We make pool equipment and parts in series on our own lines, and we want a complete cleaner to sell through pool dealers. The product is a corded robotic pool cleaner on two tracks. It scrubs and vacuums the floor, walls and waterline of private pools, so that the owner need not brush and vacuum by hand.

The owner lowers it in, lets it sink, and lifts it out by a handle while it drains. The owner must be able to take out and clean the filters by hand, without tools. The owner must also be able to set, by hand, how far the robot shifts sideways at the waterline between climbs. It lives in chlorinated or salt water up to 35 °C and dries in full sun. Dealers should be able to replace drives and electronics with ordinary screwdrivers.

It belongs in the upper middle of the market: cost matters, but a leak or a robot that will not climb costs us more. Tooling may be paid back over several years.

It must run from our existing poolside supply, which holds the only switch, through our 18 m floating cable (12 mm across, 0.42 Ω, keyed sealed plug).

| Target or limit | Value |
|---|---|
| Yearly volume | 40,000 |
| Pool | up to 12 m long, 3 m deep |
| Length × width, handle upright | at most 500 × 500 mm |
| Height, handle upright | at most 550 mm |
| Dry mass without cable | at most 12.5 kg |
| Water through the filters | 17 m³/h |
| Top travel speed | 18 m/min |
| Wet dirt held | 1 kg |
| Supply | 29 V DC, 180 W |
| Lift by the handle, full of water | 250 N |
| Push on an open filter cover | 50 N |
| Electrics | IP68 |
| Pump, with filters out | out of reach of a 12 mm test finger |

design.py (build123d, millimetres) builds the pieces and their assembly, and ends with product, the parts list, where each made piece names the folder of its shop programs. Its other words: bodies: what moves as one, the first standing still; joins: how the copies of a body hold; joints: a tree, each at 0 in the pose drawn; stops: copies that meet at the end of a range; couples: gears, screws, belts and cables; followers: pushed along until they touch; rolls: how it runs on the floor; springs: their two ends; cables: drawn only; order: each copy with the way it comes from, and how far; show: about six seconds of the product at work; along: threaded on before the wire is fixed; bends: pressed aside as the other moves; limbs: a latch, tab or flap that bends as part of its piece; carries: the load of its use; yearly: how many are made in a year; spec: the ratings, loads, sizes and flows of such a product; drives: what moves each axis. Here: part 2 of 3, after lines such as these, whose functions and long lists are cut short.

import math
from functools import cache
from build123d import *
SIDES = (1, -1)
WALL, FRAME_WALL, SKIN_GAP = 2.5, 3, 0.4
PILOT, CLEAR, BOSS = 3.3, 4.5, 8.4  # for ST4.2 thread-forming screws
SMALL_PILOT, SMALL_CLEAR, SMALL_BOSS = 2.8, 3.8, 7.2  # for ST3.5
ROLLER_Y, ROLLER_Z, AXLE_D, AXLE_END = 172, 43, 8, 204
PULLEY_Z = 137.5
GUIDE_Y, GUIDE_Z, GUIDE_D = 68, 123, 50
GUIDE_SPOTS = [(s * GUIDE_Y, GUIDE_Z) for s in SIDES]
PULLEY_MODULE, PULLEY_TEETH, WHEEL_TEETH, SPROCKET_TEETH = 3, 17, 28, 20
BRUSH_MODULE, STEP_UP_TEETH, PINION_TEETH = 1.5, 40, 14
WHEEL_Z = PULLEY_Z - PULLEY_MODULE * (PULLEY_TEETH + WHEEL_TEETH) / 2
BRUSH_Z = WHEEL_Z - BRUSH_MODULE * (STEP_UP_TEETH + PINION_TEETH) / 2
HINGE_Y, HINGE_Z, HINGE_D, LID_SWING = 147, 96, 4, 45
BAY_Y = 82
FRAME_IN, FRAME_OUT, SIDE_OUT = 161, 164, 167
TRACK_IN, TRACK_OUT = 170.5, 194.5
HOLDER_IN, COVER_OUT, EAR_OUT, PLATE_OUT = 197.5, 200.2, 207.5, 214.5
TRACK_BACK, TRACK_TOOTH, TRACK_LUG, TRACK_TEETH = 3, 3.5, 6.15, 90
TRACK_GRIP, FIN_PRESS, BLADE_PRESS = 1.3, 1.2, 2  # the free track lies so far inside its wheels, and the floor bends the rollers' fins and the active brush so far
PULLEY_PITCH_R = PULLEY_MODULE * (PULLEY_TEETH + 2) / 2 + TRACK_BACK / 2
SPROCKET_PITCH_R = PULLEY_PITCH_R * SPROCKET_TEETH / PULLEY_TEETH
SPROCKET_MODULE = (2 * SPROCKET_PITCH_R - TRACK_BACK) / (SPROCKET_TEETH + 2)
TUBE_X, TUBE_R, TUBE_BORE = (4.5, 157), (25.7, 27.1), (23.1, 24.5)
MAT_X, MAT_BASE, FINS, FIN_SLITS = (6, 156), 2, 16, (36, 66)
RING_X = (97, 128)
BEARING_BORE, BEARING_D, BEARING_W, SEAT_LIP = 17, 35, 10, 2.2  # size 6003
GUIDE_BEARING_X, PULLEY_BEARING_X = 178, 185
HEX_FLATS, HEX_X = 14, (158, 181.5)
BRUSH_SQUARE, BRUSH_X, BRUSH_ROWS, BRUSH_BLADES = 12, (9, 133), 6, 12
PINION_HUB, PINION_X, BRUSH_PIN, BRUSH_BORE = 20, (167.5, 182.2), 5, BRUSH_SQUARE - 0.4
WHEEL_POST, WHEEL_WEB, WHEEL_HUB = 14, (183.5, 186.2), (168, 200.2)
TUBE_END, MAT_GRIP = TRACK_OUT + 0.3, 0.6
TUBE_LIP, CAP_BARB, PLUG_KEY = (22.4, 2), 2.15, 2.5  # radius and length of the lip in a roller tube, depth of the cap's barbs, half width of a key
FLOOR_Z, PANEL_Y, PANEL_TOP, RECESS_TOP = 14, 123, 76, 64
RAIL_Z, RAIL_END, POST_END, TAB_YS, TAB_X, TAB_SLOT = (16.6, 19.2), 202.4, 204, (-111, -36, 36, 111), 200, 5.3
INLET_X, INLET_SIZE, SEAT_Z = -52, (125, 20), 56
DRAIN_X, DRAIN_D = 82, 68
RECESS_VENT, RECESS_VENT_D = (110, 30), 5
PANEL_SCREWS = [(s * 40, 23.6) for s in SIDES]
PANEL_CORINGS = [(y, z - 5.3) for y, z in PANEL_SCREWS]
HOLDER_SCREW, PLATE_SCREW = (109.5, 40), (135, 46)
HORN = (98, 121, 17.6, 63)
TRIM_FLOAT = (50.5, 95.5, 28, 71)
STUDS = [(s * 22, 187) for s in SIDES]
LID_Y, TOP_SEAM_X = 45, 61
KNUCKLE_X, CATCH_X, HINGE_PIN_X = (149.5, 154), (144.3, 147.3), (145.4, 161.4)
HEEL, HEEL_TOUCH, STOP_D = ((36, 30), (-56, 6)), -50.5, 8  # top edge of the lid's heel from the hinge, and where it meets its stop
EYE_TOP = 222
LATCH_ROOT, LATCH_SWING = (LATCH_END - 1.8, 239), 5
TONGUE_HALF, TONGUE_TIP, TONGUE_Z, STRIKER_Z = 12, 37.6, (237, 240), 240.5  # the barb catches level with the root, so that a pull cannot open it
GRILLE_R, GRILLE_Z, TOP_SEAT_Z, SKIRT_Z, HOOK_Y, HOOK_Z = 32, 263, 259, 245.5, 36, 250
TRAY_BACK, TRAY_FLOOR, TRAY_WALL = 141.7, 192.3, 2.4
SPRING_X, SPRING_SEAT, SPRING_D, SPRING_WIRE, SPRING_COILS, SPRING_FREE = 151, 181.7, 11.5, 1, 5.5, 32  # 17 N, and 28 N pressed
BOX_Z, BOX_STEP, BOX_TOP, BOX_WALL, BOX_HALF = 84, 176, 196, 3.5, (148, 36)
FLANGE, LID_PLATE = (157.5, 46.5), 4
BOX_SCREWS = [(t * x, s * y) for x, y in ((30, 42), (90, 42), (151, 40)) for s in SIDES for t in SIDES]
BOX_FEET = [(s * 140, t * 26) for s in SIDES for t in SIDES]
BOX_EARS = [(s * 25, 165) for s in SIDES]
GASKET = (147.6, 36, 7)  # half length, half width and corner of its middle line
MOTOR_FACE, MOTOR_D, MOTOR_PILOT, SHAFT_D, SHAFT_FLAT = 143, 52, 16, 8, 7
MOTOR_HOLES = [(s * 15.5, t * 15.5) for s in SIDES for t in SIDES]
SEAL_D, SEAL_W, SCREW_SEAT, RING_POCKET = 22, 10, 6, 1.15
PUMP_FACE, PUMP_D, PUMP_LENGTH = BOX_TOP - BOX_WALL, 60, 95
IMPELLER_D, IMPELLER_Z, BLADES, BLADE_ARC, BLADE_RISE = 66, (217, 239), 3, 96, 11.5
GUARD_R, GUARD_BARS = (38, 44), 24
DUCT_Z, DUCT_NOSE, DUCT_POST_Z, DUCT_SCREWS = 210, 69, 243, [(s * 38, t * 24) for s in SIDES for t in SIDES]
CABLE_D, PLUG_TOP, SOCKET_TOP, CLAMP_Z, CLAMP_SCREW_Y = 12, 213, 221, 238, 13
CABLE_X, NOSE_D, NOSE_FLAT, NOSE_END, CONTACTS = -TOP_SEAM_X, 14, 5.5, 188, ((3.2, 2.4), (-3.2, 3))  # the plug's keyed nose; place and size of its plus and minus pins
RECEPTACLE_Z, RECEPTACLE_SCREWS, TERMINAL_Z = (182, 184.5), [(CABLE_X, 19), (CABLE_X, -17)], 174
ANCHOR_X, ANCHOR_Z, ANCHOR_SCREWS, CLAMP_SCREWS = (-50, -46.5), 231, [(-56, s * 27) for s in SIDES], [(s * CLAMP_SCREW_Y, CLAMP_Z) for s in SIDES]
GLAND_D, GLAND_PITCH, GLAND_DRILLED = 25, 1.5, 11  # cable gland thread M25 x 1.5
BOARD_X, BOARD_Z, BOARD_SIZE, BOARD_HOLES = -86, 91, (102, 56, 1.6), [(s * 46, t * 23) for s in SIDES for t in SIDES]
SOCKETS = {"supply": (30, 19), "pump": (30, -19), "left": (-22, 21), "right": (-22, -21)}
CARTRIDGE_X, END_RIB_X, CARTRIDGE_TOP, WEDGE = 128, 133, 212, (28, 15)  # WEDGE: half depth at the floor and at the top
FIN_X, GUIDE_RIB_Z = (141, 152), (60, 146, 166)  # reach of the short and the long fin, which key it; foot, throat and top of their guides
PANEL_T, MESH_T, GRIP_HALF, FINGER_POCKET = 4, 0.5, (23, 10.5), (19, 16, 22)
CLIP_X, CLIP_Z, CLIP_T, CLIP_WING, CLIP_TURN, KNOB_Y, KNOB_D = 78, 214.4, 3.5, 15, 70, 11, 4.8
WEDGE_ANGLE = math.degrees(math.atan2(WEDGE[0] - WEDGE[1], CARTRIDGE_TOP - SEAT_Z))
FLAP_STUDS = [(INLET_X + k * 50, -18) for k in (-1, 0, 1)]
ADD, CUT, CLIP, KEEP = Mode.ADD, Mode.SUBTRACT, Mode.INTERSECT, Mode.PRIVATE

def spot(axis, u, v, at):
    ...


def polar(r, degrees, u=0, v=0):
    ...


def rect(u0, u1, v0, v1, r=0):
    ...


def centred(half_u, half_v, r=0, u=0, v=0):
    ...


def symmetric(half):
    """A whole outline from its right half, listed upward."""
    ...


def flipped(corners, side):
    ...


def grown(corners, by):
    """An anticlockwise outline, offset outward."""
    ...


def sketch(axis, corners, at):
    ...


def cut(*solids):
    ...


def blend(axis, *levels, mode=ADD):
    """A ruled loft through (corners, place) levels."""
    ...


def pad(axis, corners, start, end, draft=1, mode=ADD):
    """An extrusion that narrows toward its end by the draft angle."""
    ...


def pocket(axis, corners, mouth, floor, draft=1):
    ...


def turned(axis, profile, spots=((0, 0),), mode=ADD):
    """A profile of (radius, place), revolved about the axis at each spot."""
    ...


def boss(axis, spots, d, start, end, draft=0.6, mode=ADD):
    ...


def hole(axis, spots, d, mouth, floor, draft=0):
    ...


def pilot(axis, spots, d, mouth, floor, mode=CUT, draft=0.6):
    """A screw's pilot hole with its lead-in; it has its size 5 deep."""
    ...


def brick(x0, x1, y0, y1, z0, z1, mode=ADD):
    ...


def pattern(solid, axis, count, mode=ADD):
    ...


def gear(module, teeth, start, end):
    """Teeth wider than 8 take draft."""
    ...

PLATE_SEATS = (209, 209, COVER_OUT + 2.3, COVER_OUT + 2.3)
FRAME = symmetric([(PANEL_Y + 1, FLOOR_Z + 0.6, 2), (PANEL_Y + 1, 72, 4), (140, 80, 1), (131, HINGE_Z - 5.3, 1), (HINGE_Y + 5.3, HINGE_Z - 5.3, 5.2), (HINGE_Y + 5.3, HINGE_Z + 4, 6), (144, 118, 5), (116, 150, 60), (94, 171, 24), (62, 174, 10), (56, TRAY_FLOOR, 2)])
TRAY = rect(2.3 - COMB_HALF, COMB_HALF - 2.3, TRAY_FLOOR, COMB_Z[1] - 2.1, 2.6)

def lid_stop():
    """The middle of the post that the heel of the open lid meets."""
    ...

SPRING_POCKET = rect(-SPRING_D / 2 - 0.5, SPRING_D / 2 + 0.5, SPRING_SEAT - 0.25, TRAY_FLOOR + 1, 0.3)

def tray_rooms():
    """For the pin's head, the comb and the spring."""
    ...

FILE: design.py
def make_side_frame():
    guides, x, (stop_y, stop_z) = GUIDE_SPOTS, GUIDE_BEARING_X, lid_stop()
    with BuildPart() as frame:
        pad("x", FRAME, FRAME_IN, FRAME_OUT, 0)
        for s in SIDES:
            pad("x", rect(s * 15, s * HORN[1], *RAIL_Z), FRAME_OUT, RAIL_END, 0.55)  # rail over the track
            y0, y1, z0, z1 = HORN  # socket of the roller holder
            pad("x", rect(s * y0, s * (y1 - 0.2), z0, z1, 3), FRAME_OUT, HOLDER_IN, 0.55)
            pocket("x", rect(s * (y0 + 2.3), s * (y1 - 2.5), RAIL_Z[1] + 0.8, z1 - 2.3, 1), HOLDER_IN + 1, FRAME_OUT, 0.55)
            boss("x", [(s * HOLDER_SCREW[0], HOLDER_SCREW[1])], BOSS + 0.6, FRAME_OUT, HOLDER_IN)
            y0, y1, z0, z1 = TRIM_FLOAT  # nest of the trim float
            pad("x", rect(s * (y0 - 2), s * (y1 + 3.5), z0 - 2, z1 + 2, 3), FRAME_OUT, FRAME_OUT + 14)
            pocket("x", rect(s * (y0 - 0.2), s * (y1 + 0.2), z0 - 0.2, z1 + 0.2, 1.5), FRAME_OUT + 15, FRAME_OUT, 0.55)
            for t in SIDES:  # cartridge guides, flared at the top
                (low, throat, top), edge = GUIDE_RIB_Z, END_RIB_X + 1
                rib = [(s * BAY_Y + u, z, 0) for u, z, _ in flipped([(2, low, 0), (4.6, low, 0), (4.6, throat - 0.6, 0), (13.6, top - 0.6, 0), (11, top, 0), (2, throat, 0)], t)]
                add(pad("x", rib, FRAME_IN, edge, 0.55, KEEP) - pad("y", [(edge - 1, throat, 0), (edge + 9, top + 1, 0), (edge - 1, top + 1, 0)], -100, 100, 0, KEEP))
            pad("x", rect(s * 70, s * 110, FLOOR_Z + FRAME_WALL + 0.2, FLOOR_Z + FRAME_WALL + 2.4), FRAME_IN, FRAME_IN - 6)
            boss("x", [(s * HINGE_Y, HINGE_Z)], 10, FRAME_IN, KNUCKLE_X[1] + 0.4)
            boss("x", [(s * stop_y, stop_z)], STOP_D, FRAME_IN, KNUCKLE_X[0])
            hole("x", [(s * stop_y, stop_z)], STOP_D - 4.8, FRAME_OUT, KNUCKLE_X[0] + 2, 0.6)
            pilot("x", [(s * HINGE_Y, HINGE_Z)], HINGE_D - 0.06, KNUCKLE_X[1] + 0.4, HINGE_PIN_X[1], draft=0)
            pilot("x", [(s * HOLDER_SCREW[0], HOLDER_SCREW[1])], PILOT, HOLDER_IN, 184)
            hole("x", [(s * HOLDER_SCREW[0], HOLDER_SCREW[1])], 4.8, FRAME_IN, 182, 0.6)
        turned("x", [(0, FRAME_OUT), (10.6, FRAME_OUT), (10.45, x), (8.49, x), (8.39, x + BEARING_W - 0.6), (7.9, x + BEARING_W), (BOSS / 2, x + BEARING_W), (BOSS / 2 - 0.15, COVER_OUT), (0, COVER_OUT)], guides)
        turned("x", [(0, FRAME_IN), (8.1, FRAME_IN), (7.95, x - 2.5), (6, x - 2.5), (5.85, x + BEARING_W - 2.5), (0, x + BEARING_W - 2.5)], guides, CUT)
        pilot("x", guides, PILOT, COVER_OUT, x)
        turned("x", [(0, FRAME_OUT), (10, FRAME_OUT), (9.95, WHEEL_HUB[0] - 0.3), (WHEEL_POST / 2, WHEEL_HUB[0] - 0.3), (WHEEL_POST / 2 - 0.36, POST_END - 0.6), (WHEEL_POST / 2 - 0.9, POST_END), (0, POST_END)], [(0, WHEEL_Z)])
        hole("x", [(0, WHEEL_Z)], WHEEL_POST - 4.6, FRAME_IN, POST_END + 1, 0.55)
        boss("x", [(0, BRUSH_Z)], PINION_HUB + 6, FRAME_IN, BRUSH_X[1] + 0.4)  # the active brush's bearing
        boss("x", [(0, BRUSH_Z)], PINION_HUB + 4.6, FRAME_OUT, PINION_X[0] - 0.3)
        hole("x", [(0, BRUSH_Z)], PINION_HUB + 0.5, 168, BRUSH_X[1], 0.55)
        boss("x", [(0, PULLEY_Z)], 26, FRAME_IN, 157)
        hole("x", [(0, PULLEY_Z)], 20.6, FRAME_OUT, 156, 0.6)
        boss("x", BOX_EARS, 13.4, FRAME_IN, 156.5)
        hole("x", BOX_EARS, 8.6, FRAME_OUT, 160.4, 1)
        hole("x", BOX_EARS, 9.3, 156, 158)
        hole("x", BOX_EARS + PANEL_SCREWS, CLEAR, 155, FRAME_OUT + 1)
        pad("x", rect(BAY_Y - 3, BAY_Y + 3, GUIDE_RIB_Z[1] - 4, GUIDE_RIB_Z[1] - 1), FRAME_IN, FIN_X[0] + 1.5, 0.55)  # stops the long fin of a cartridge that is the wrong way round
        pad("x", grown(TRAY, TRAY_WALL), FRAME_IN, TRAY_BACK - TRAY_WALL, 0.55)  # tray behind the comb, which shuts the slot against the suction
        pad("x", grown(SPRING_POCKET, TRAY_WALL), FRAME_IN, SPRING_X - SPRING_D / 2 - 0.3 - TRAY_WALL, 0.55)
        for s in SIDES:
            blend("x", (rect(s * 44, s * 46.6, TRAY_FLOOR - 18, TRAY_FLOOR - 1), FRAME_IN), (rect(s * 44.2, s * 46.4, TRAY_FLOOR - 3, TRAY_FLOOR - 1), TRAY_BACK))
        cut(*tray_rooms())
        for y, z in STUDS:
            pad("x", centred(2.6, 2.6, 0.5, y, z), FRAME_OUT, SIDE_OUT - 1.2, 0)
        for y in TAB_YS:
            pocket("z", rect(HOLDER_IN + 0.2, TAB_X + 0.1, y - TAB_SLOT, y + TAB_SLOT), RAIL_Z[0] - 1, RAIL_Z[1] + 0.5, 0)
    return frame.part


AXLE_PROP = [(PANEL_Y - 2.5, 30, 0), (ROLLER_Y - 12, ROLLER_Z - 5, 0), (ROLLER_Y + 8.5, ROLLER_Z - 5, 2), (ROLLER_Y + 9, ROLLER_Z + 7, 0), (PANEL_Y - 0.5, PANEL_TOP - 8.2, 0)]


def both_bays(x, y):
    return [(s * x, s * y) for s in SIDES]


def brush_recess(by, start, mode):
    pad("z", centred(148 + by, 35.5 + by, 3 + by), start, RECESS_TOP + by, 1, mode)
    pad("z", centred(FRAME_IN + (2 if mode == CUT else 1), 14.6 + by), start, 45 + by, 1, mode)


def make_bottom_panel():
    top, (length, width) = FLOOR_Z + FRAME_WALL, INLET_SIZE
    with BuildPart() as panel:
        section = symmetric([(PANEL_Y - 1.6, FLOOR_Z, 7), (PANEL_Y, PANEL_TOP, 0)])
        pad("x", section, -FRAME_IN, FRAME_IN, 0)
        pad("x", symmetric([(PANEL_Y - 4.6, top, 4), (PANEL_Y - 2.85, PANEL_TOP + 1, 0)]), -FRAME_IN, FRAME_IN, 0, CUT)
        brush_recess(FRAME_WALL, top - 1, ADD)
        for x, y in both_bays(INLET_X, BAY_Y):
            blend("z", (centred(length / 2 + 8, width / 2 + 8, 4, x, y), top - 1), (centred(length / 2 + 3.3, width / 2 + 3.3, 4, x, y), 23), (centred(length / 2 + 2.6, width / 2 + 2.6, 4, x, y), SEAT_Z))
            blend("z", (centred(length / 2 + 5, width / 2 + 5, 1.5, x, y), FLOOR_Z), (centred(length / 2 + 0.6, width / 2 + 0.6, 1.5, x, y), 21), (centred(length / 2, width / 2, 1.5, x, y), SEAT_Z), mode=CUT)
        for x, y in both_bays(DRAIN_X, BAY_Y):
            boss("z", [(x, y)], DRAIN_D + 7, top, top + 1.5, 30)
            hole("z", [(x, y)], DRAIN_D + 1.6, FLOOR_Z, FLOOR_Z + 1.6)
            hole("z", [polar(19, 60 * k, x, y) for k in range(6)], 14, FLOOR_Z, top + 2, 1)
            hole("z", [(x, y)], 5, FLOOR_Z, top + 2)
            pad("z", centred(1.6, 20, 0, math.copysign(CARTRIDGE_X - 5, x), y), top, SEAT_Z, 0.55)  # rest of the cartridge
        for s in SIDES:
            for y, z in PANEL_SCREWS:
                pad("x", [(y - 4, top - 1, 0), (y + 4, top - 1, 0), (y + 3.8, z + 3.8, 3.6), (y - 3.8, z + 3.8, 3.6)], s * FRAME_IN, s * (FRAME_IN - 14), 0)
            pilot("x", PANEL_SCREWS, PILOT, s * FRAME_IN, s * (FRAME_IN - 15))
            hole("x", PANEL_CORINGS, 3.6, s * FRAME_IN, s * (FRAME_IN - 10.5), 1)  # cores the bosses out
            add(pad("x", flipped(AXLE_PROP, s), -3, 3, 0, KEEP) & pad("z", centred(1.9, 200), PANEL_TOP, 29, 0.55, KEEP))  # props the axle's middle
            r = AXLE_D / 2 + 0.15
            pad("x", [(s * ROLLER_Y - r - 0.2, ROLLER_Z - 7, 0), (s * ROLLER_Y + r + 0.2, ROLLER_Z - 7, 0), (s * ROLLER_Y + r, ROLLER_Z + r, r - 0.1), (s * ROLLER_Y - r, ROLLER_Z + r, r - 0.1)], -4, 4, 0, CUT)
        brush_recess(0, FLOOR_Z - 1, CUT)
        for s in SIDES:
            brick(s * FRAME_IN, s * (FRAME_IN + 3), -30, 30, 0, 70, CUT)
            rib = [(-7, BRUSH_Z - 7, 6), (7, BRUSH_Z - 7, 6), (12, RECESS_TOP + 1, 0), (-12, RECESS_TOP + 1, 0)]  # inner bearing of the active brush
            add(pad("x", rib, 0, s * 8, 0, KEEP) & pad("z", rect(s * 2, s * 5.4, -20, 20), RECESS_TOP + 1, 20, 0.55, KEEP))
        hole("x", [(0, BRUSH_Z)], BRUSH_PIN + 0.3, -7, 7)
        hole("z", BOX_FEET, CLEAR, RECESS_TOP - 1, RECESS_TOP + 4)
        hole("z", both_bays(*RECESS_VENT), RECESS_VENT_D, RECESS_TOP - 1, RECESS_TOP + 4)  # let the air out of the brush's recess
    return panel.part


def make_drain_flap():
    with BuildPart() as flap:
        turned("z", [(0, -1.5), (DRAIN_D / 2 - 3, -1.3), (DRAIN_D / 2, -0.8), (DRAIN_D / 2, 0), (2.45, 0), (2.45, 2.9), (3.2, 2.9), (3.2, 3.6), (1.5, 7), (0, 7)])
    return flap.part


HOLDER = [(HORN[0], 22.5, 2), (151, 22.5, 6), (160, 30, 8), (190, 30, 11), (203, 44, 9), (190, 67, 22), (HORN[0], 74, 4)]


def make_roller_holder():
    y0, y1, z0, z1 = HORN
    face, rim = HOLDER_IN + 2.8, PLATE_SEATS[0] - 2.3
    with BuildPart() as holder:
        pad("x", HOLDER, HOLDER_IN, 205)
        pocket("x", [(u, v - 20 * (k < 4), r) for k, (u, v, r) in enumerate(grown(HOLDER, -2.4))], 206, face)
        tenon = rect(y0 + 2.45, y1 - 2.65, 24, z1 - 2.45, 1)
        pad("x", tenon, HOLDER_IN, HOLDER_IN - 13, 0.6)
        pocket("x", grown(tenon, -2.2), HOLDER_IN - 14, HOLDER_IN, 0.6)
        boss("x", [(ROLLER_Y, ROLLER_Z)], AXLE_D + 6.4, face, AXLE_END + 2.6)
        pilot("x", [(ROLLER_Y, ROLLER_Z)], AXLE_D + 0.15, HOLDER_IN, AXLE_END + 0.3)
        boss("x", [PLATE_SCREW], BOSS + 0.4, face, rim)
        pilot("x", [PLATE_SCREW], PILOT, rim, HOLDER_IN - 1)
        hole("x", [HOLDER_SCREW], CLEAR, face + 1, HOLDER_IN - 1)
    return holder.part


def make_roller_holder_left():
    return mirror(make_roller_holder(), Plane.XZ)


def make_trim_float():
    (y0, y1, z0, z1), face = TRIM_FLOAT, PLATE_OUT - 2.4
    with BuildPart() as block:
        pad("x", centred((y1 - y0) / 2 + 0.1, (z1 - z0) / 2 + 0.1, 3), FRAME_OUT, face)
        hole("x", [(0, 0)], 24, face + 1, face - 2, 5)
        for z in (-11, 11):
            pocket("x", rect(15, 30, z - 3.5, z + 3.5, 1), face + 1, 185)
    return block.part


# Track drive; wheels are drawn about the x axis
GUIDE_PITCH_R = GUIDE_D / 2 + TRACK_LUG + TRACK_BACK / 2
TRACK_WHEELS = [(0, PULLEY_Z - TRACK_GRIP, PULLEY_PITCH_R), (-GUIDE_Y, GUIDE_Z + TRACK_GRIP, -GUIDE_PITCH_R), (TRACK_GRIP - ROLLER_Y, ROLLER_Z, SPROCKET_PITCH_R),
                (ROLLER_Y - TRACK_GRIP, ROLLER_Z, SPROCKET_PITCH_R), (GUIDE_Y, GUIDE_Z + TRACK_GRIP, -GUIDE_PITCH_R)]


@cache
def track_runs():
    """For each wheel: the heading at which the track leaves it, the angle that it wraps, and the free length to the next."""
    leaves = []
    for (y, z, r), (y2, z2, r2) in zip(TRACK_WHEELS, TRACK_WHEELS[1:] + TRACK_WHEELS[:1]):
        span = math.hypot(y2 - y, z2 - z)
        leaves.append((math.degrees(math.atan2(z2 - z, y2 - y) - math.asin((r2 - r) / span)), math.sqrt(span ** 2 - (r2 - r) ** 2)))
    return [(heading, math.copysign((heading - leaves[k - 1][0]) * math.copysign(1, TRACK_WHEELS[k][2]) % 360, TRACK_WHEELS[k][2]), free) for k, (heading, free) in enumerate(leaves)]


def track_pitch():
    return sum(math.radians(wrap) * wheel[2] + free for wheel, (_, wrap, free) in zip(TRACK_WHEELS, track_runs())) / TRACK_TEETH


def track_place(tooth):
    """Point and heading of the pitch line, so many teeth from the pulley's top, and the wheel that it lies on."""
    left = (tooth * track_pitch() + math.radians(track_runs()[0][1]) * PULLEY_PITCH_R / 2) % (TRACK_TEETH * track_pitch())
    for k, ((y, z, r), (heading, wrap, free)) in enumerate(zip(TRACK_WHEELS, track_runs())):
        left -= math.radians(wrap) * r
        if left < free + 1e-6:
            heading += math.degrees(min(left, 0) / r)
            return polar(max(left, 0), heading, *polar(r, heading - 90, y, z)), heading, k if left < 0 else None
        left -= free


def sprocket_turn():
    """How far the rear roller is turned, so that its teeth meet the track's."""
    wrapped = [heading for _, heading, wheel in map(track_place, range(TRACK_TEETH)) if wheel == 3]
    return (wrapped[len(wrapped) // 2] - 90) % (360 / SPROCKET_TEETH)


def track_face(out):
    edges, ends = [], []
    for (y, z, r), (heading, wrap, _) in zip(TRACK_WHEELS, track_runs()):
        ends.append([spot("x", *polar(r + out, heading - 90 - part * wrap, y, z), TRACK_IN) for part in (1, 0.5, 0)])
    for before, arc in zip([ends[-1], *ends], ends):
        edges += [Edge.make_line(before[-1], arc[0]), Edge.make_three_point_arc(*arc)]
    return Face(Wire(edges))


def make_track():  # 1% shorter than its way round the wheels, for about 40 N of tension; moulded in the shape in which it runs, not round
    back, blocks = TRACK_BACK / 2, []
    tooth = [(-3.5, back - 0.6), (3.5, back - 0.6), (2, back + TRACK_TOOTH), (-2, back + TRACK_TOOTH)]
    lug = [(-2.2, -back - TRACK_LUG), (2.2, -back - TRACK_LUG), (3.1, 0.6 - back), (-3.1, 0.6 - back)]
    for k in range(TRACK_TEETH):
        point, heading, _ = track_place(k)
        for shape in (tooth, lug)[:2 - k % 2]:
            blocks.append(sketch("x", [(*polar(inward, heading + 90, *polar(along, heading, *point)), 0) for along, inward in shape], TRACK_IN))
    with BuildPart() as track:
        extrude(track_face(back) - track_face(-back) + blocks, TRACK_OUT - TRACK_IN, dir=(1, 0, 0))
    return track.part


def hexagon(flats):
    return [(*polar(flats / math.sqrt(3), 60 * k), 0) for k in range(6)]


def bearing_seat(x):
    """From the shoulder to the mouth, with a lip that snaps over the outer ring."""
    steps = ((-2.5, -1), (-2.5, 0), (-0.04, 0), (0.1, BEARING_W - 0.25), (-0.35, BEARING_W + 0.2), (-0.33, BEARING_W + 0.45), (0.4, BEARING_W + SEAT_LIP))
    return [(BEARING_D / 2 + out, x + along) for out, along in steps]


def make_drive_pulley():
    x = PULLEY_BEARING_X
    with BuildPart() as pulley:
        gear(PULLEY_MODULE, PULLEY_TEETH, TRACK_IN - 0.5, TRACK_OUT + 0.5)
        boss("x", [(0, 0)], BEARING_D + 4.2, x + BEARING_W, x + BEARING_W + SEAT_LIP)
        turned("x", [(0, x - 1), *bearing_seat(x), (0, x + BEARING_W + SEAT_LIP)], mode=CUT)
        hole("x", [(0, 0)], 39.4, TRACK_IN - 1, HEX_X[1], 1)
        boss("x", [(0, 0)], 20.8, HEX_X[1], 157.5, 0.9)
        blend("x", (hexagon(HEX_FLATS + 1.4), 157.4), (hexagon(HEX_FLATS + 0.55), 158.2), (hexagon(HEX_FLATS + 0.1), HEX_X[1]), mode=CUT)
    return pulley.part


def make_hex_pin():
    with BuildPart() as pin:
        pad("x", hexagon(HEX_FLATS), *HEX_X, 0)
        cut(shaft_end("x", 0.03, HEX_X[0] - 1, HEX_X[1] + 1))
    return pin.part


def shaft_end(axis, play, start, end, draft=0):
    """The motor shafts' section, with its flat."""
    return boss(axis, [(0, 0)], SHAFT_D + 2 * play, start, end, draft, KEEP) & pad(axis, rect(-10, SHAFT_FLAT - SHAFT_D / 2 + play, -10, 10), start, end, draft, KEEP)


def make_guide_wheel():
    r, x = GUIDE_D / 2, GUIDE_BEARING_X
    with BuildPart() as wheel:
        turned("x", [(r - 2.3, TRACK_IN), (r, TRACK_IN), (r - 0.22, TRACK_OUT - 1), (r - 1, TRACK_OUT), (r - 2.3, TRACK_OUT), (r - 2.5, x), (19.9, x), (19.75, x + BEARING_W + SEAT_LIP),
                     *bearing_seat(x)[:0:-1], (BEARING_D / 2 - 2.5, x - 2.4), (r - 2.45, x - 2.4)])
    return wheel.part


def make_middle_wheel():
    web, out = WHEEL_WEB, TRACK_OUT - 1
    with BuildPart() as wheel:
        gear(PULLEY_MODULE, WHEEL_TEETH, web[0], out)
        hole("x", [(0, 0)], 72.4, out + 1, web[1], 1)
        gear(BRUSH_MODULE, STEP_UP_TEETH, web[0], PINION_X[0] + 1.2)
        hole("x", [(0, 0)], 52, WHEEL_HUB[0] - 1, web[0], 1)
        boss("x", [(0, 0)], WHEEL_POST + 5.6, web[0], WHEEL_HUB[0])
        boss("x", [(0, 0)], WHEEL_POST + 5.6, web[1], WHEEL_HUB[1])
        spoke = pad("x", rect(8, 37, -1.1, 1.1), web[1], out - 1, 0.8, KEEP)
        pattern(spoke, Axis.X, 9)
        hole("x", [(0, 0)], WHEEL_POST + 0.3, WHEEL_HUB[0] - 0.3, WHEEL_HUB[1] + 1, 0.55)
    return wheel.part


def make_brush_pinion():
    back, face = PINION_X
    with BuildPart() as pinion:
        gear(BRUSH_MODULE, PINION_TEETH, back, face)
        turned("x", [(0, back), (PINION_HUB / 2 + 0.1, back), (PINION_HUB / 2 - 0.16, 141), (PINION_HUB / 2 - 0.8, 140), (0, 140)])
        pocket("x", centred(BRUSH_SQUARE / 2 + 0.2, BRUSH_SQUARE / 2 + 0.2, 0.3), 139, 165, 0.55)
        hole("x", [(0, 0)], 11.5, face + 0.5, back, 1)
    return pinion.part


def make_brush_core():
    half, start, end = BRUSH_SQUARE / 2, 6, 164.7
    with BuildPart() as core:
        blend("z", *[(rect(start + by, end - by, -half + by, half - by), z) for by, z in ((0.07, -half), (0, 0), (0.07, half))])
        for s in SIDES:
            for k in range(6):
                pocket("z", rect(start + 2.4 + 26.1 * k, start + 26.1 * (k + 1), -half + 2.4, half - 2.4, 1), s * (half + 1), s * 1.2)
        turned("x", [(0, 0.5), (BRUSH_PIN / 2 - 0.5, 0.5), (BRUSH_PIN / 2, 1), (BRUSH_PIN / 2, start + 0.5), (0, start + 0.5)])
    return core.part


def make_active_brush():
    (start, end), tip = BRUSH_X, BRUSH_Z + BLADE_PRESS
    pitch = (end - start + 2.4) / BRUSH_BLADES
    with BuildPart() as brush:
        boss("x", [(0, 0)], 20.4, start, end, 0)
        with BuildPart(mode=KEEP) as row:
            pad("x", [(9, -1.3, 0), (tip, -0.6, 0), (tip, 0.6, 0), (9, 1.3, 0)], start, end, 0)
            for k in range(1, BRUSH_BLADES):
                brick(start + k * pitch - 2.4, start + k * pitch, 17, tip + 1, -2, 2, CUT)
        pattern(row.part.rotate(Axis.X, 30), Axis.X, BRUSH_ROWS)
        pad("x", centred(BRUSH_BORE / 2, BRUSH_BORE / 2), start - 1, end + 1, 0, CUT)
    return brush.part


# Rollers
def tube_radius(x, radii=TUBE_R):
    return radii[0] + (radii[1] - radii[0]) * (x - TUBE_X[0]) / (TUBE_X[1] - TUBE_X[0])


def make_roller_tube():
    (start, end), collar, (lip, depth) = TUBE_X, TRACK_IN - 0.5, TUBE_LIP
    with BuildPart() as tube:
        gear(SPROCKET_MODULE, SPROCKET_TEETH, collar, TUBE_END)
        turned("x", [(0, start), (TUBE_R[0] - 0.6, start), (TUBE_R[0], start + 1), (tube_radius(collar - 2.5), collar - 2.5), (31.3, collar - 2.5), (31.45, end), (34.2, end), (34, collar), (0, collar)])
        turned("x", [(0, start), (lip, start), (lip, start + depth), *[(tube_radius(x, TUBE_BORE), x) for x in (start + depth, TRACK_OUT + 1)], (0, TRACK_OUT + 1)], mode=CUT)
        for face, way in ((start, 1), (TUBE_END, -1)):  # notches for the keys of cap and hub
            pocket("x", rect(1 - lip, -tube_radius(face, TUBE_BORE) - 3.5, -PLUG_KEY - 0.1, PLUG_KEY + 0.1), face, face + way * 1.5, 0)
    return tube.part


def cap_segments(profile):
    """Three short arcs of a profile of (height over the tube's lip, depth in the tube)."""
    face = TUBE_X[0]
    ring = turned("x", [(TUBE_LIP[0] + out, face + depth) for out, depth in profile], mode=KEEP)
    return pattern(ring & brick(face - 5, face + 6, -5, 5, -40, 0, KEEP), Axis.X, 3, KEEP)

def barb_windows(inner):
    return cap_segments(((inner, -3), (2.6, -3), (2.4, CAP_BARB), (inner, CAP_BARB)))


def roller_plug(face, way, spigot):
    """A flange with a keyed spigot for the tube and a bush for the axle; it goes in this way along x. spigot: its radius at the flange and 2.9 deep."""
    at, flange, (root, land) = lambda r, depth: (r, face + way * depth), 33, spigot
    turned("x", [at(AXLE_D / 2 + 0.5, -2.4), at(flange - 0.6, -2.4), at(flange, -1.6), at(flange, 0), at(root, 0), at(land, 2.9), at(land - 0.18, 11), at(root - 0.9, 12), at(root - 2.2, 12), at(root - 2.4, 0),
                 at(AXLE_D / 2 + 2.7, 0), at(AXLE_D / 2 + 2.5, 14), at(AXLE_D / 2 + 0.6, 14), at(AXLE_D / 2 + 0.26, 13.5), at(AXLE_D / 2 + 0.11, 0), at(AXLE_D / 2 + 0.11, -1.9)])
    pattern(pad("x", rect(AXLE_D / 2 + 2, root - 1.5, -0.8, 0.8), face, face + way * 9, 1, KEEP), Axis.X, 6)
    hole("x", [polar(15, 30 + 60 * k) for k in range(6)], 7, face - way * 3, face + way)  # let the air out of the tube
    pad("x", rect(1 - root, -root - 1.6, -PLUG_KEY, PLUG_KEY), face, face + way * 1.3, 2)


def make_roller_hub():  # shut in between the tube and the roller holder
    bore = tube_radius(TUBE_END, TUBE_BORE)
    with BuildPart() as hub:
        roller_plug(TUBE_END, -1, (bore + 0.04, bore + 0.02))
    return hub.part


def make_roller_cap():
    with BuildPart() as cap:
        roller_plug(TUBE_X[0], 1, (TUBE_LIP[0] - 0.05, TUBE_LIP[0] - 0.1))
        add(cap_segments(((-1, CAP_BARB), (0.55, CAP_BARB), (0.53, CAP_BARB + 1), (-0.25, CAP_BARB + 3.4), (-1, CAP_BARB + 3.4))))  # barbs behind the tube's lip
        cut(*barb_windows(-0.3))
    return cap.part


def make_brush_mat():
    (start, end), tip = MAT_X, ROLLER_Z + FIN_PRESS
    with BuildPart() as mat:
        turned("x", [(tube_radius(x) + by, x) for x, by in ((start, -MAT_GRIP), (start, MAT_BASE), (end, MAT_BASE), (end, -MAT_GRIP))])
        with BuildPart(mode=KEEP) as row:
            edges = [start, *FIN_SLITS, RING_X[0]]
            for a, b in [*zip(edges, edges[1:]), (RING_X[1], end + 1)]:
                pad("x", [(tube_radius(a) + 1, -1, 0), (tip, -0.5, 0), (tip, 0.5, 0), (tube_radius(a) + 1, 1, 0)], a + 1, b - 1, 0)
                for x in (a + (b - a) / 4, b - (b - a) / 4):  # cross blades
                    pad("x", [(tube_radius(x) + 0.8, 0, 0), (tip - 3, 0, 0), (*polar(tip - 8, 12), 0), (*polar(tube_radius(x) + 0.8, 16), 0)], x - 0.6, x + 0.6, 0)
        pattern(row.part, Axis.X, FINS)
    return mat.part


RING_BORE = 55  # stretched by 4% over the mat


def make_climbing_ring():
    with BuildPart() as ring:
        boss("x", [(0, 0)], 2 * ROLLER_Z, *RING_X, 0)
        hole("x", [(0, 0)], RING_BORE, *RING_X)
    return ring.part


def make_axle():
    r = AXLE_D / 2
    with BuildPart() as axle:
        turned("x", [(0, -AXLE_END), (r - 0.5, -AXLE_END), (r, 0.5 - AXLE_END), (r, AXLE_END - 0.5), (r - 0.5, AXLE_END), (0, AXLE_END)])
    return axle.part


def box_body(inset):
    with BuildPart() as body:
        pad("z", centred(BOX_HALF[0] - inset, BOX_HALF[1] - inset, 7 - inset), BOX_Z, BOX_TOP - inset, 0.6)
        for s in SIDES:
            pad("y", flipped([(98 - inset, BOX_STEP - inset, 3 + inset), (170, BOX_STEP - inset, 0), (170, 210, 0), (88 - inset, 210, 0)], s), -50, 50, 0, CUT)
    return body.part


def motor_seat(axis, centre, face, way, holes):
    """Seal housing and sealed screw seats outside a wall whose inner face carries a motor."""
    at = lambda depth: face + way * depth
    screws = [(centre[0] + u, centre[1] + v) for u, v in holes]
    boss(axis, [centre], SEAL_D + 6.4, at(2), at(3 + SEAL_W + 0.5))
    boss(axis, screws, 11.4, at(2), at(SCREW_SEAT))
    turned(axis, [(0, at(-2)), (MOTOR_PILOT / 2 + 0.05, at(-2)), (MOTOR_PILOT / 2 + 0.05, at(3)), (SEAL_D / 2 - 0.02, at(3)), (SEAL_D / 2 - 0.02, at(2.6 + SEAL_W)), (SEAL_D / 2 + 0.4, at(3.5 + SEAL_W)), (0, at(3.5 + SEAL_W))], [centre], CUT)
    hole(axis, screws, 4.2, at(SCREW_SEAT), at(-2))
    hole(axis, screws, 7.7, at(SCREW_SEAT), at(SCREW_SEAT - RING_POCKET))


def gasket_line(by):
    return centred(GASKET[0] + by, GASKET[1] + by, GASKET[2] + by)


def make_motor_box():
    socket, nose = [(CABLE_X, 0)], NOSE_D / 2 + 0.2
    with BuildPart() as box:
        add(box_body(0))
        pad("z", centred(*FLANGE, 10), BOX_Z, BOX_Z + 4.4)
        boss("z", BOX_SCREWS, SMALL_BOSS + 0.3, BOX_Z + 4, BOX_Z + 15)
        for x, y in BOX_SCREWS[:8]:
            pad("z", rect(x - 1.1, x + 1.1, y * 0.82, y), BOX_Z + 4, BOX_Z + 13)
        cut(box_body(BOX_WALL))
        for s in SIDES:
            for y, _ in MOTOR_HOLES[::2]:  # flat seats of the gearmotor
                pad("z", rect(s * MOTOR_FACE, s * (MOTOR_FACE + 2.5), y - 3, y + 3), BOX_STEP - 3, PULLEY_Z - 19, 0)
            motor_seat("x", (0, PULLEY_Z), s * MOTOR_FACE, s, MOTOR_HOLES)
            boss("x", BOX_EARS, BOSS + 0.8, s * (MOTOR_FACE + 2), s * 158)
            pilot("x", BOX_EARS, PILOT, s * 158, s * 146.5)
        motor_seat("z", (0, 0), PUMP_FACE, 1, MOTOR_HOLES)
        boss("z", DUCT_SCREWS, BOSS, BOX_TOP - 1, DUCT_Z)
        pilot("z", DUCT_SCREWS, PILOT, DUCT_Z, BOX_TOP)
        boss("z", socket, 30.4, BOX_TOP - 1, SOCKET_TOP)
        drill, depth = (GLAND_D - GLAND_PITCH) / 2, SOCKET_TOP - GLAND_DRILLED
        turned("z", [(0, PUMP_FACE - 1), (nose, PUMP_FACE - 1), (nose, BOX_TOP), (9.96, BOX_TOP), (10.07, depth - 2.8), (10.7, depth - 1), (drill, depth), (drill, PLUG_TOP - 0.5), (GLAND_D / 2, PLUG_TOP - 0.5), (GLAND_D / 2, SOCKET_TOP), (0, SOCKET_TOP)], socket, CUT)
        brick(CABLE_X + NOSE_FLAT + 0.2, CABLE_X + nose + 1, -nose, nose, PUMP_FACE, BOX_TOP)  # key of the plug
        boss("z", RECEPTACLE_SCREWS, 6.4, PUMP_FACE, RECEPTACLE_Z[1])
        pilot("z", RECEPTACLE_SCREWS, 2.3, RECEPTACLE_Z[1], PUMP_FACE)
        boss("z", ANCHOR_SCREWS, 10, BOX_TOP - 1, ANCHOR_Z)
        pilot("z", ANCHOR_SCREWS, PILOT, ANCHOR_Z, ANCHOR_Z - 13)
        hole("z", ANCHOR_SCREWS, 5, PUMP_FACE, ANCHOR_Z - 15.5, 0.6)
        cut(pad("z", gasket_line(2), BOX_Z, BOX_Z + 2.5, 0, KEEP) - pad("z", gasket_line(-2), BOX_Z, BOX_Z + 2.5, 0, KEEP))
        pilot("z", BOX_SCREWS, SMALL_PILOT, BOX_Z, BOX_Z + 13)
    return box.part


BOARD_SCREWS = [(BOARD_X + x, y) for x, y in BOARD_HOLES]
DESICCANT = (55, 115, -20, 20)


def make_box_lid():
    under = BOX_Z - LID_PLATE
    with BuildPart() as lid:
        pad("z", centred(*FLANGE, 10), BOX_Z, under)
        lip = centred(BOX_HALF[0] - BOX_WALL - 0.25, BOX_HALF[1] - BOX_WALL - 0.25, 3.5)
        add(pad("z", lip, BOX_Z, BOX_Z + 3, 3, KEEP) - pad("z", grown(lip, -2), BOX_Z, BOX_Z + 3, 0, KEEP))
        for y in (-26, 0, 26):
            pad("z", centred(137, 1.3, 0, 0, y), under, under - 8)
        for x in (-93, -31, 31, 93):
            pad("z", centred(1.3, 36, 0, x, 0), under, under - 7.5)
        boss("z", BOX_FEET, BOSS + 0.4, under, RECESS_TOP + FRAME_WALL)
        pilot("z", BOX_FEET, PILOT, RECESS_TOP + FRAME_WALL, under)
        boss("z", BOARD_SCREWS, 6.4, BOX_Z, BOARD_Z)
        pilot("z", BOARD_SCREWS, 2.3, BOARD_Z, BOX_Z - 1.6)
        boss("z", [(BOARD_X + SOCKETS["left"][0], s * 25.5) for s in SIDES], 3.6, BOX_Z, BOARD_Z)  # rests under the motors' sockets
        nest = rect(*DESICCANT, 3)
        add(pad("z", grown(nest, 2.2), BOX_Z, BOX_Z + 10, 1, KEEP) - pad("z", grown(nest, 0.1), BOX_Z + 10, BOX_Z, 1, KEEP))
        hole("z", BOX_SCREWS, SMALL_CLEAR, BOX_Z, under)
    return lid.part


def make_box_gasket():
    with BuildPart() as gasket:
        blend("z", (gasket_line(0.8), -0.7), (gasket_line(1.5), 0.9), (gasket_line(0.8), 2.5))
        blend("z", (gasket_line(-0.8), -0.7), (gasket_line(-1.5), 0.9), (gasket_line(-0.8), 2.5), mode=CUT)
    return gasket.part


def blade(below=1, above=1, radii=(5.5, IMPELLER_D / 2)):
    """A left-hand helicoid: turned anticlockwise from above, it drives the water up. At 2800 rpm it moves 17 m3/h for 0.2 N m at most."""
    sections = []
    for k in range(5):
        z = sum(IMPELLER_Z) / 2 - BLADE_RISE * (k / 4 - 0.5)
        sections.append(sketch("y", rect(*radii, z - below, z + above), 0).rotate(Axis.Z, BLADE_ARC * (k / 4 - 0.5)))
    return loft(sections, mode=KEEP).solid()


def make_impeller():
    low, high = IMPELLER_Z
    with BuildPart() as impeller:
        boss("z", [(0, 0)], 14.6, low, high, 1)
        pattern(blade(), Axis.Z, BLADES)
        pattern(blade(30, 0, (5, 10)) & boss("z", [(0, 0)], 15.6, high, low, 1, KEEP), Axis.Z, BLADES)  # under a blade the hub's draft runs the other way
        cut(shaft_end("z", 0.23, low - 1, high - 3, 0.6))
        hole("z", [(0, 0)], 4.3, high + 1, high - 4)
    return impeller.part


def make_outlet_duct():
    r, grille = IMPELLER_D / 2 + 1, GRILLE_Z
    with BuildPart() as duct:
        turned("z", [(0, DUCT_Z), (r + 3.6, DUCT_Z), (r + 2.8, DUCT_Z + 7), (r + 2.3, 242), (GRILLE_R + 2.2, TOP_SEAT_Z), (GRILLE_R, TOP_SEAT_Z), (GRILLE_R - 0.2, 266), (GRILLE_R - 1.5, 267), (0, 269)])
        pad("z", [(-44, -30, 5), (44, -30, 5), (DUCT_NOSE, -5, 6), (DUCT_NOSE, 5, 6), (44, 30, 5), (-44, 30, 5)], DUCT_Z, DUCT_Z + 3, 0)
        boss("z", [(0, 0)], 2 * GUARD_R[1] + 0.4, DUCT_Z, DUCT_Z + 3, 0)
        boss("z", [(TOP_SEAM_X, 0)], 10.4, DUCT_Z + 3, TOP_SEAT_Z - 1.5)
        pad("z", rect(r + 1.5, TOP_SEAM_X - 3.5, -1.3, 1.3), DUCT_Z + 3, DUCT_POST_Z)
        for s in SIDES:
            for t in SIDES:  # stops under the tongues of the lid latches
                pad("z", rect(s * 5.6, s * 8.4, t * (r + 0.5), t * 43), DUCT_Z + 1, TONGUE_Z[0] - (LATCH_ROOT[0] - TONGUE_TIP) * math.sin(math.radians(LATCH_SWING)) - 0.05, 0.6)
        turned("z", [(0, DUCT_Z), (r + 1.2, DUCT_Z), (r + 0.25, DUCT_Z + 7), (r, 240), (GRILLE_R - 2.2, TOP_SEAT_Z - 2.5), (GRILLE_R - 2.3, grille), (0, grille)], mode=CUT)
        for inner, outer in ((7.5, 13.5), (15.5, 21.5), (23.5, GRILLE_R - 2.4)):
            slot = turned("z", [(inner, grille), (outer, grille), (outer + 0.1, 270), (inner - 0.1, 270)], mode=KEEP) & pad("z", [(2.3, 0.95, 0), (40, 0.95, 0), (*polar(37.7, 45, 2.3, 0.95), 0)], 270, grille, 0.8, KEEP)
            pattern(slot, Axis.Z, 8, CUT)
        hole("z", [(0, 0)], 5, 270, grille, 1)
        bar = pad("z", rect(*GUARD_R, -1.4, 1.4), DUCT_Z, BOX_TOP + 1, 0.6, KEEP)  # finger guard, with gaps under 8; the box's four bosses stand in its ring
        add([bar.rotate(Axis.Z, 360 * k / GUARD_BARS) for k in range(GUARD_BARS) if 360 * k / GUARD_BARS % 180 not in (30, 150)])
        hole("z", DUCT_SCREWS, CLEAR, DUCT_Z, DUCT_Z + 3)
        hole("z", [(TOP_SEAM_X, 0)], 5.8, DUCT_Z, DUCT_POST_Z, 0.6)
        pilot("z", [(TOP_SEAM_X, 0)], PILOT, TOP_SEAT_Z - 1.5, DUCT_POST_Z)
    return duct.part


def make_cable_anchor():  # takes the cable's pull to two posts of the motor box
    (x, y), (front, back), face, foot = ANCHOR_SCREWS[0], ANCHOR_X, CABLE_X + 0.8, ANCHOR_Z + 3
    with BuildPart() as anchor:
        half = [(back, y + 6.5, 1), (x - 6.5, y + 6.5, 5), (x - 6.5, y - 6.5, 5), (front, y - 6.5, 1)]
        pad("z", [*half, *[(u, -v, r) for u, v, r in half[::-1]]], ANCHOR_Z - 1, foot, 0)
        blend("z", (rect(front, back, -y - 5, y + 5), foot), (rect(front + 0.15, back - 0.15, -CLAMP_SCREW_Y - 4, CLAMP_SCREW_Y + 4), CLAMP_Z + 9))
        boss("x", CLAMP_SCREWS, SMALL_BOSS + 0.8, front + 1, face)
        pad("x", rect(2 - CLAMP_SCREW_Y, CLAMP_SCREW_Y - 2, CLAMP_Z - 1.7, CLAMP_Z + 1.7), front + 1, face + 0.7, 0.6)
        hole("z", [(CABLE_X, 0)], CABLE_D, CLAMP_Z - 3, CLAMP_Z + 3)
        pilot("x", CLAMP_SCREWS, SMALL_PILOT, face, back + 0.5)
        hole("z", ANCHOR_SCREWS, 9.6, ANCHOR_Z - 1, ANCHOR_Z)
        hole("z", ANCHOR_SCREWS, CLEAR, ANCHOR_Z, foot)
    return anchor.part


def make_cable_clamp():
    r = CABLE_D / 2 - 0.2
    with BuildPart() as clamp:
        pad("x", centred(CLAMP_SCREW_Y + 4.5, 4.5, 4), 0.8, -2.2, 0)
        add(boss("z", [(0, 0)], 2 * r + 5.6, -4, 4, 0, KEEP) & brick(-20, 0, -20, 20, -5, 5, KEEP))
        hole("z", [(0, 0)], 2 * r, -5, 5)
        pad("y", [(-r - 0.8, -1.8, 0), (1.2 - r, -0.5, 0), (1.2 - r, 0.5, 0), (-r - 0.8, 1.8, 0)], -3.8, 3.8, 0)  # bites 1.4 into the jacket
        hole("x", [(s * CLAMP_SCREW_Y, 0) for s in SIDES], SMALL_CLEAR, 1, -3)
    return clamp.part


def make_control_board():
    length, width, thickness = BOARD_SIZE
    with BuildPart() as board:
        pad("z", centred(length / 2, width / 2, 2), 0, thickness, 0)
        hole("z", BOARD_HOLES, 3.2, 0, thickness)
    return board.part


# Cartridges, drawn about their own middle plane
def wedge(inner, outer, side=1):
    """The slab that lies so far outside the cartridge's sloping face."""
    lean = math.tan(math.radians(WEDGE_ANGLE))
    at = lambda z, out: (WEDGE[0] - (z - SEAT_Z) * lean + out, z, 0)
    return pad("x", flipped([at(30, inner), at(30, outer), at(240, outer), at(240, inner)], side), -170, 170, 0, KEEP)


PANEL_TONGUES, TONGUE_Y, TONGUE_SLOT = (-105, -35, 35, 105), WEDGE[0] + 2, (10.3, 1.2)


def finger_pockets(mode):
    length, width, depth = FINGER_POCKET
    return [pad("z", centred(length / 2, width / 2, 4, s * (length / 2 + 1.3), 0), EYE_TOP + 3, EYE_TOP - depth, 0.6, mode) for s in SIDES]


def make_cartridge_frame():
    outline, (length, width), floor = rect(-CARTRIDGE_X, CARTRIDGE_X, SEAT_Z, CARTRIDGE_TOP, 3), INLET_SIZE, SEAT_Z + 3
    border = symmetric([(WEDGE[0] - 0.5, SEAT_Z + 0.6, 3), (WEDGE[1] - 0.4, CARTRIDGE_TOP - 0.3, 3)])
    fin = lambda half, low, high: symmetric([(0.5, low, 0), (half, low + 6, 0), (half, high, 0)])
    (u, v), barb = GRIP_HALF, CLIP_Z + CLIP_T + 0.1
    with BuildPart() as frame:
        for s in SIDES:
            pad("y", outline, 0, s * (TONGUE_Y + 3.6), 0.55)
            pad("y", grown(outline, -3.1), 0, s * 40, -0.55, CUT)
            cut(wedge(0, 40, s) - brick(-170, 170, -50, 50, 0, floor, KEEP))
        for s, reach in zip(SIDES, FIN_X):
            grip = pad("z", symmetric([(u - 0.15, -v, 6), (u, 0, 0), (u - 0.15, v, 6)]), SEAT_Z, EYE_TOP + 1, 0, KEEP)
            add(grip & pad("y", rect(-u - 1, u + 1, EYE_TOP - FINGER_POCKET[2] - 2.6, EYE_TOP), 0, s * (v + 1), 1, KEEP))
            root = s * (CARTRIDGE_X - 2.4)
            add(pad("x", border, root, s * END_RIB_X, 0.55, KEEP) - pad("x", grown(border, -2.3), s * (END_RIB_X + 1), root, 0.55, KEEP))
            for z, half in ((100, 23), (150, 19)):
                pad("x", rect(-half, half, z, z + 2.4), root, s * (END_RIB_X - 0.5))
            for t in SIDES:
                pad("x", rect(t * 6, t * 8.2, 151, CARTRIDGE_TOP - 1.5), root, s * (END_RIB_X - 2))
            blend("x", (fin(1.8, SEAT_Z + 1.5, 196), root), (fin(1.5, SEAT_Z + 11, 180), s * reach))
            pivot = [(s * CLIP_X, 0)]  # split and barbed
            turned("z", [(0, CARTRIDGE_TOP - 1), (KNOB_D / 2, CARTRIDGE_TOP - 1), (KNOB_D / 2, barb + 1.5), (2.2, barb + 2.5), (0, barb + 2.5)], pivot)
            add(turned("z", [(0, barb), (2.85, barb), (2.85, barb + 0.5), (2.1, barb + 2.5), (0, barb + 2.5)], pivot, KEEP) & brick(-170, 170, -1.3, 1.3, barb, barb + 3, KEEP))
            brick(s * CLIP_X - 1, s * CLIP_X + 1, -3, 3, CARTRIDGE_TOP + 0.2, barb + 3, CUT)
            for x in PANEL_TONGUES:
                pocket("z", centred(*TONGUE_SLOT, 0, x, s * TONGUE_Y), SEAT_Z - 1, floor + 1, 0)
        finger_pockets(CUT)
        pocket("z", centred(length / 2, width / 2, 1.5, INLET_X, 0), SEAT_Z - 1, floor + 1, 0)
        hole("z", FLAP_STUDS, 4, SEAT_Z - 1, floor + 1)
    return frame.part


def make_inlet_flap():
    length, width = INLET_SIZE
    with BuildPart() as flap:
        pad("z", rect(INLET_X - length / 2 - 4, INLET_X + length / 2 + 4, FLAP_STUDS[0][1] - 4, width / 2 + 4, 3), 0, 1.5, 0)
        turned("z", [(0, 0), (1.95, 0), (1.95, -3), (2.6, -3), (2.6, -3.6), (1.2, -6.5), (0, -6.5)], FLAP_STUDS)
    return flap.part


PANEL_OUTLINE = rect(-CARTRIDGE_X + 0.3, CARTRIDGE_X - 0.3, SEAT_Z + 3.1, CARTRIDGE_TOP + 2.2, 2)
MESH_SIZE, MESH_Z = (2 * CARTRIDGE_X - 7, CARTRIDGE_TOP - SEAT_Z - 10), (SEAT_Z + CARTRIDGE_TOP) / 2 + 1.5
MESH_PLACE = Pos(0, (WEDGE[0] + WEDGE[1]) / 2 + PANEL_T / 2 - 0.125, MESH_Z) * Rot(90 + WEDGE_ANGLE, 0, 0) * Pos(0, 0, -MESH_T / 2)


def make_filter_mesh():
    with BuildPart() as mesh:
        pad("z", centred(MESH_SIZE[0] / 2, MESH_SIZE[1] / 2, 2), 0, MESH_T, 0)
    return mesh.part


def make_filter_panel():
    u, v, bar = CARTRIDGE_X - 7, MESH_SIZE[1] / 2 - 3.5, 1.6
    with BuildPart() as panel:
        pad("y", PANEL_OUTLINE, 10, 36, 0)
        add(wedge(0, PANEL_T), mode=CLIP)
        for s in SIDES:
            for t in SIDES:  # eight windows between the bars of a star
                for corners in ([(bar + 4.2, bar), (u, bar), (u, v - 1.9)], [(bar, bar + 1.1), (u - 3.2, v), (bar, v)]):
                    pad("y", [(s * a, MESH_Z + t * b, 0.8) for a, b in corners], 5, 40, 0, CUT)
            pad("y", centred(6, 1.1, 0, s * CLIP_X, CARTRIDGE_TOP + 1.1), WEDGE[1] + 1, KNOB_Y - 3.5, 0.55)
            boss("z", [(s * CLIP_X, KNOB_Y)], KNOB_D, CARTRIDGE_TOP + 1, CARTRIDGE_TOP + 7.5, 0)
        for x in (0, *[s * (CARTRIDGE_X - 4.8) for s in SIDES]):  # ribs against the pump's pressure; the outer ones lap the frame's end walls
            add(pad("y", rect(x - 1.3, x + 1.3, SEAT_Z + 7, CARTRIDGE_TOP - (8 if x else 19)), WEDGE[0] + 1, 5, 0.55, KEEP) & wedge(-8, 0.5))
        pad("y", rect(2 - CARTRIDGE_X, CARTRIDGE_X - 2, CARTRIDGE_TOP - 3, CARTRIDGE_TOP - 0.4), WEDGE[1] + PANEL_T - 0.5, WEDGE[1] + PANEL_T + 6)  # rim
        for x in PANEL_TONGUES:
            pad("y", rect(x - 10, x + 10, SEAT_Z + 0.3, SEAT_Z + 4), TONGUE_Y - 1, TONGUE_Y + 1, 0)
        cut(MESH_PLACE * make_filter_mesh())
    return panel.part


def arc_band(inner, outer, start, end):
    ring = turned("z", [(inner, 0), (outer, 0), (outer, CLIP_T), (inner, CLIP_T)], mode=KEEP)
    return ring & pad("z", [(0, 0, 0), (*polar(60, start), 0), (*polar(60, end), 0)], 0, CLIP_T, 0, KEEP)


def make_panel_clip():  # a turn button: its two hooks pass behind the panels' knobs
    inner, outer = KNOB_Y - KNOB_D / 2 - 0.2, KNOB_Y + KNOB_D / 2 + 0.1
    hook = [(0, 0, 0), (*polar(outer + 0.2, 66), 0), (*polar(outer + 2.6, 66), 1.2), (*polar(outer + 6.5, 104), 8), (*polar(outer - 0.5, 141), 8), (*polar(inner - 0.3, 174), 0)]
    with BuildPart() as clip:
        boss("z", [(0, 0)], 2 * inner, 0, CLIP_T, 0)
        with BuildPart(mode=KEEP) as arm:
            pad("z", hook, 0, CLIP_T, 0)
            cut(arc_band(inner, outer, 40, 90))
            hole("z", [(0, (inner + outer) / 2)], outer - inner, 0, CLIP_T)
        pattern(arm.part, Axis.Z, 2)
        pattern(arc_band(inner - 2.6, inner - 1.4, 16, 95) + arc_band(inner - 2, inner + 0.1, 85, 95), Axis.Z, 2, CUT)  # frees a spring finger, whose bump keeps the knob in the hook
        pattern(boss("z", [polar(inner - 0.2, 78)], 2, 0, CLIP_T, 0, KEEP), Axis.Z, 2)
        wing = rect(4, CLIP_WING, -1.3, 1.3, 0.5)
        pattern(pad("z", wing, 0, CLIP_T, 0, KEEP) + pad("z", wing, CLIP_T, 9, 1, KEEP), Axis.Z, 2)
        boss("z", [(0, 0)], KNOB_D + 4, 0, CARTRIDGE_TOP + 0.05 - CLIP_Z, 0)
        hole("z", [(0, 0)], KNOB_D + 0.2, -3, CLIP_T)
    return clip.part


# Bought parts, along z
def pan_screw(d, length, head, height, point):
    with BuildPart() as screw:
        turned("z", [(0, -length), (d / 2 - 0.5 * point, -length), (d / 2, point - length), (d / 2, 0), (head / 2, 0), (head / 2, 0.55 * height), (0.43 * head, 0.82 * height), (0.31 * head, height), (0, height)])
        for u, v in ((0.27 * head, 0.06 * head), (0.06 * head, 0.27 * head)):
            pocket("z", centred(u, v), height, 0.45 * height, 0)
    return screw.part


def tapping_screw(d, length):
    return pan_screw(d, length, 1.9 * d, 0.83 * d, 0.8 * d)


def make_collar_screw():  # DIN 967, M4 x 12
    with BuildPart() as screw:
        add(pan_screw(4, 12, 8, 3.05, 0.5))
        boss("z", [(0, 0)], 10, 0, 1.1, 0)
    return screw.part


def make_hinge_pin():  # drawn without the three grooves whose burrs hold it in the frame
    length = HINGE_PIN_X[1] - HINGE_PIN_X[0]
    with BuildPart() as pin:
        turned("z", [(0, 0), (1.6, 0), (HINGE_D / 2, 0.4), (HINGE_D / 2, length - 0.4), (1.6, length), (0, length)])
    return pin.part


def o_ring(bore, cord):
    with BuildPart() as ring:
        Torus((bore + cord) / 2, cord / 2)
    return ring.part


def make_shaft_seal():  # two sprung lips, one behind the other, with grease between them
    h, w = (SEAL_D - SHAFT_D) / 2, SEAL_W
    case = [(h - 0.5, 0), (h, 0.7), (h, w - 0.7), (h - 0.5, w), (h - 1.9, w)]
    lip = lambda z: [(out, z + up) for out, up in ((h - 1.9, 1.5), (2.1, 1.5), (1.8, 2.2), (2.8, 2.8), (2.8, 3.6), (1.5, 4.6), (0, 3.6), (1.4, 1.1), (1.5, 0))]
    with BuildPart() as seal:
        turned("z", [(SHAFT_D / 2 + out, z) for out, z in (*case, *lip(w / 2), (h - 1.9, w / 2), *lip(0))])
    return seal.part


def make_outer_ring():
    r = BEARING_D / 2
    with BuildPart() as ring:
        turned("z", [(14.6, 0), (r - 0.3, 0), (r, 0.3), (r, BEARING_W - 0.3), (r - 0.3, BEARING_W), (14.6, BEARING_W)])
        with Locations((0, 0, BEARING_W / 2)):
            Torus(13, 2.46, mode=CUT)
    return ring.part


def make_inner_ring():  # with the balls, and without their cage
    with BuildPart() as ring:
        turned("z", [(BEARING_BORE / 2, 0), (11.4, 0), (11.4, BEARING_W), (BEARING_BORE / 2, BEARING_W)])
        with Locations((0, 0, BEARING_W / 2)), PolarLocations(13, 10):
            Sphere(2.4)
    return ring.part


def make_gearmotor():
    r = MOTOR_D / 2
    with BuildPart() as motor:
        pad("z", centred(r + 1, r + 1, 4), 0, -6, 0)
        turned("z", [(0, 2.5), (MOTOR_PILOT / 2, 2.5), (MOTOR_PILOT / 2, 0), (r, 0), (r, -38), (r - 1, -38), (r - 1, -40), (r, -40), (r, -90), (r - 2, -92), (19, -92), (19, -102), (0, -102)])
        brick(-7.5, 7.5, -22, -17, -102, -94)  # six-way socket
        hole("z", MOTOR_HOLES, 4, 0, -8)
        hole("z", [(0, 0)], SHAFT_D + 0.1, 3, -12)
    return motor.part


def motor_shaft(length, flat):
    with BuildPart() as shaft:
        turned("z", [(0, -12), (SHAFT_D / 2, -12), (SHAFT_D / 2, length - 0.8), (SHAFT_D / 2 - 0.5, length), (0, length)])
        brick(SHAFT_FLAT - SHAFT_D / 2, 10, -10, 10, length - flat, length + 1, CUT)
    return shaft.part


PUMP_SHAFT = IMPELLER_Z[1] - 3 - PUMP_FACE


def make_pump_shaft():
    with BuildPart() as shaft:
        add(motor_shaft(PUMP_SHAFT, IMPELLER_Z[1] - IMPELLER_Z[0] - 2))
        hole("z", [(0, 0)], 4, PUMP_SHAFT, PUMP_SHAFT - 11)
    return shaft.part


def make_pump_motor():
    r = PUMP_D / 2
    with BuildPart() as motor:
        turned("z", [(0, 2.5), (MOTOR_PILOT / 2, 2.5), (MOTOR_PILOT / 2, 0), (r - 1, 0), (r, -1), (r, 14 - PUMP_LENGTH), (r - 1, 14 - PUMP_LENGTH), (r - 1, 3 - PUMP_LENGTH), (11, 3 - PUMP_LENGTH), (11, -PUMP_LENGTH), (0, -PUMP_LENGTH)])
        for s in SIDES:  # brush holders with their terminals
            brick(-5, 5, s * 12, s * 27, -PUMP_LENGTH - 1, 4 - PUMP_LENGTH)
        hole("z", MOTOR_HOLES, 4, 0, -8)
        hole("z", [(0, 0)], SHAFT_D + 0.1, 3, -12)
    return motor.part


PLUG_RINGS = (4, 9.5)


def plug_nose(play, start, end):
    return boss("z", [(0, 0)], NOSE_D + 2 * play, start, end, 0, KEEP) & brick(-NOSE_D, NOSE_FLAT + play, -NOSE_D, NOSE_D, start, end, KEEP)


def make_cable_plug():
    top, end = PLUG_TOP - BOX_TOP, NOSE_END - BOX_TOP
    with BuildPart() as plug:
        grooves = [p for z in PLUG_RINGS for p in ((9.85, z - 1.4), (8.5, z - 1.4), (8.5, z + 1.4), (9.85, z + 1.4))]
        turned("z", [(0, 0), (9.4, 0), (9.85, 0.6), *grooves, (9.85, top), (7.5, top), (7.5, top + 15), (0, top + 15)])
        add(plug_nose(0, end, 0))
        for y, d in CONTACTS:
            turned("z", [(0, end), (d / 2, end), (d / 2, end - 6.3), (d / 4, end - 7), (0, end - 7)], [(0, y)])
    return plug.part


def make_receptacle():  # its flange fits the box one way only
    (_, rear), (_, front) = RECEPTACLE_SCREWS
    with BuildPart() as receptacle:
        boss("z", [(0, 0)], NOSE_D + 4, TERMINAL_Z - 3, PUMP_FACE - 0.2, 0)
        pad("z", rect(-5, 5, front - 4, rear + 4, 4), *RECEPTACLE_Z, 0)
        cut(plug_nose(0.2, NOSE_END - 0.3, PUMP_FACE))
        for y, d in CONTACTS:
            hole("z", [(0, y)], d, NOSE_END, NOSE_END - 8)
            boss("x", [(y, TERMINAL_Z)], 3.6, 0, -NOSE_D / 2 - 4, 0)  # sleeve of the crimped lead
        hole("z", [(0, rear), (0, front)], 3.2, *RECEPTACLE_Z)
    return receptacle.part


def make_gland_screw():
    with BuildPart() as gland:
        boss("z", [(0, 0)], GLAND_D, 0, 8.5, 0)
        pad("z", hexagon(27), 8.5, 13, 0)
        hole("z", [(0, 0)], 15.4, 0, 13)
    return gland.part
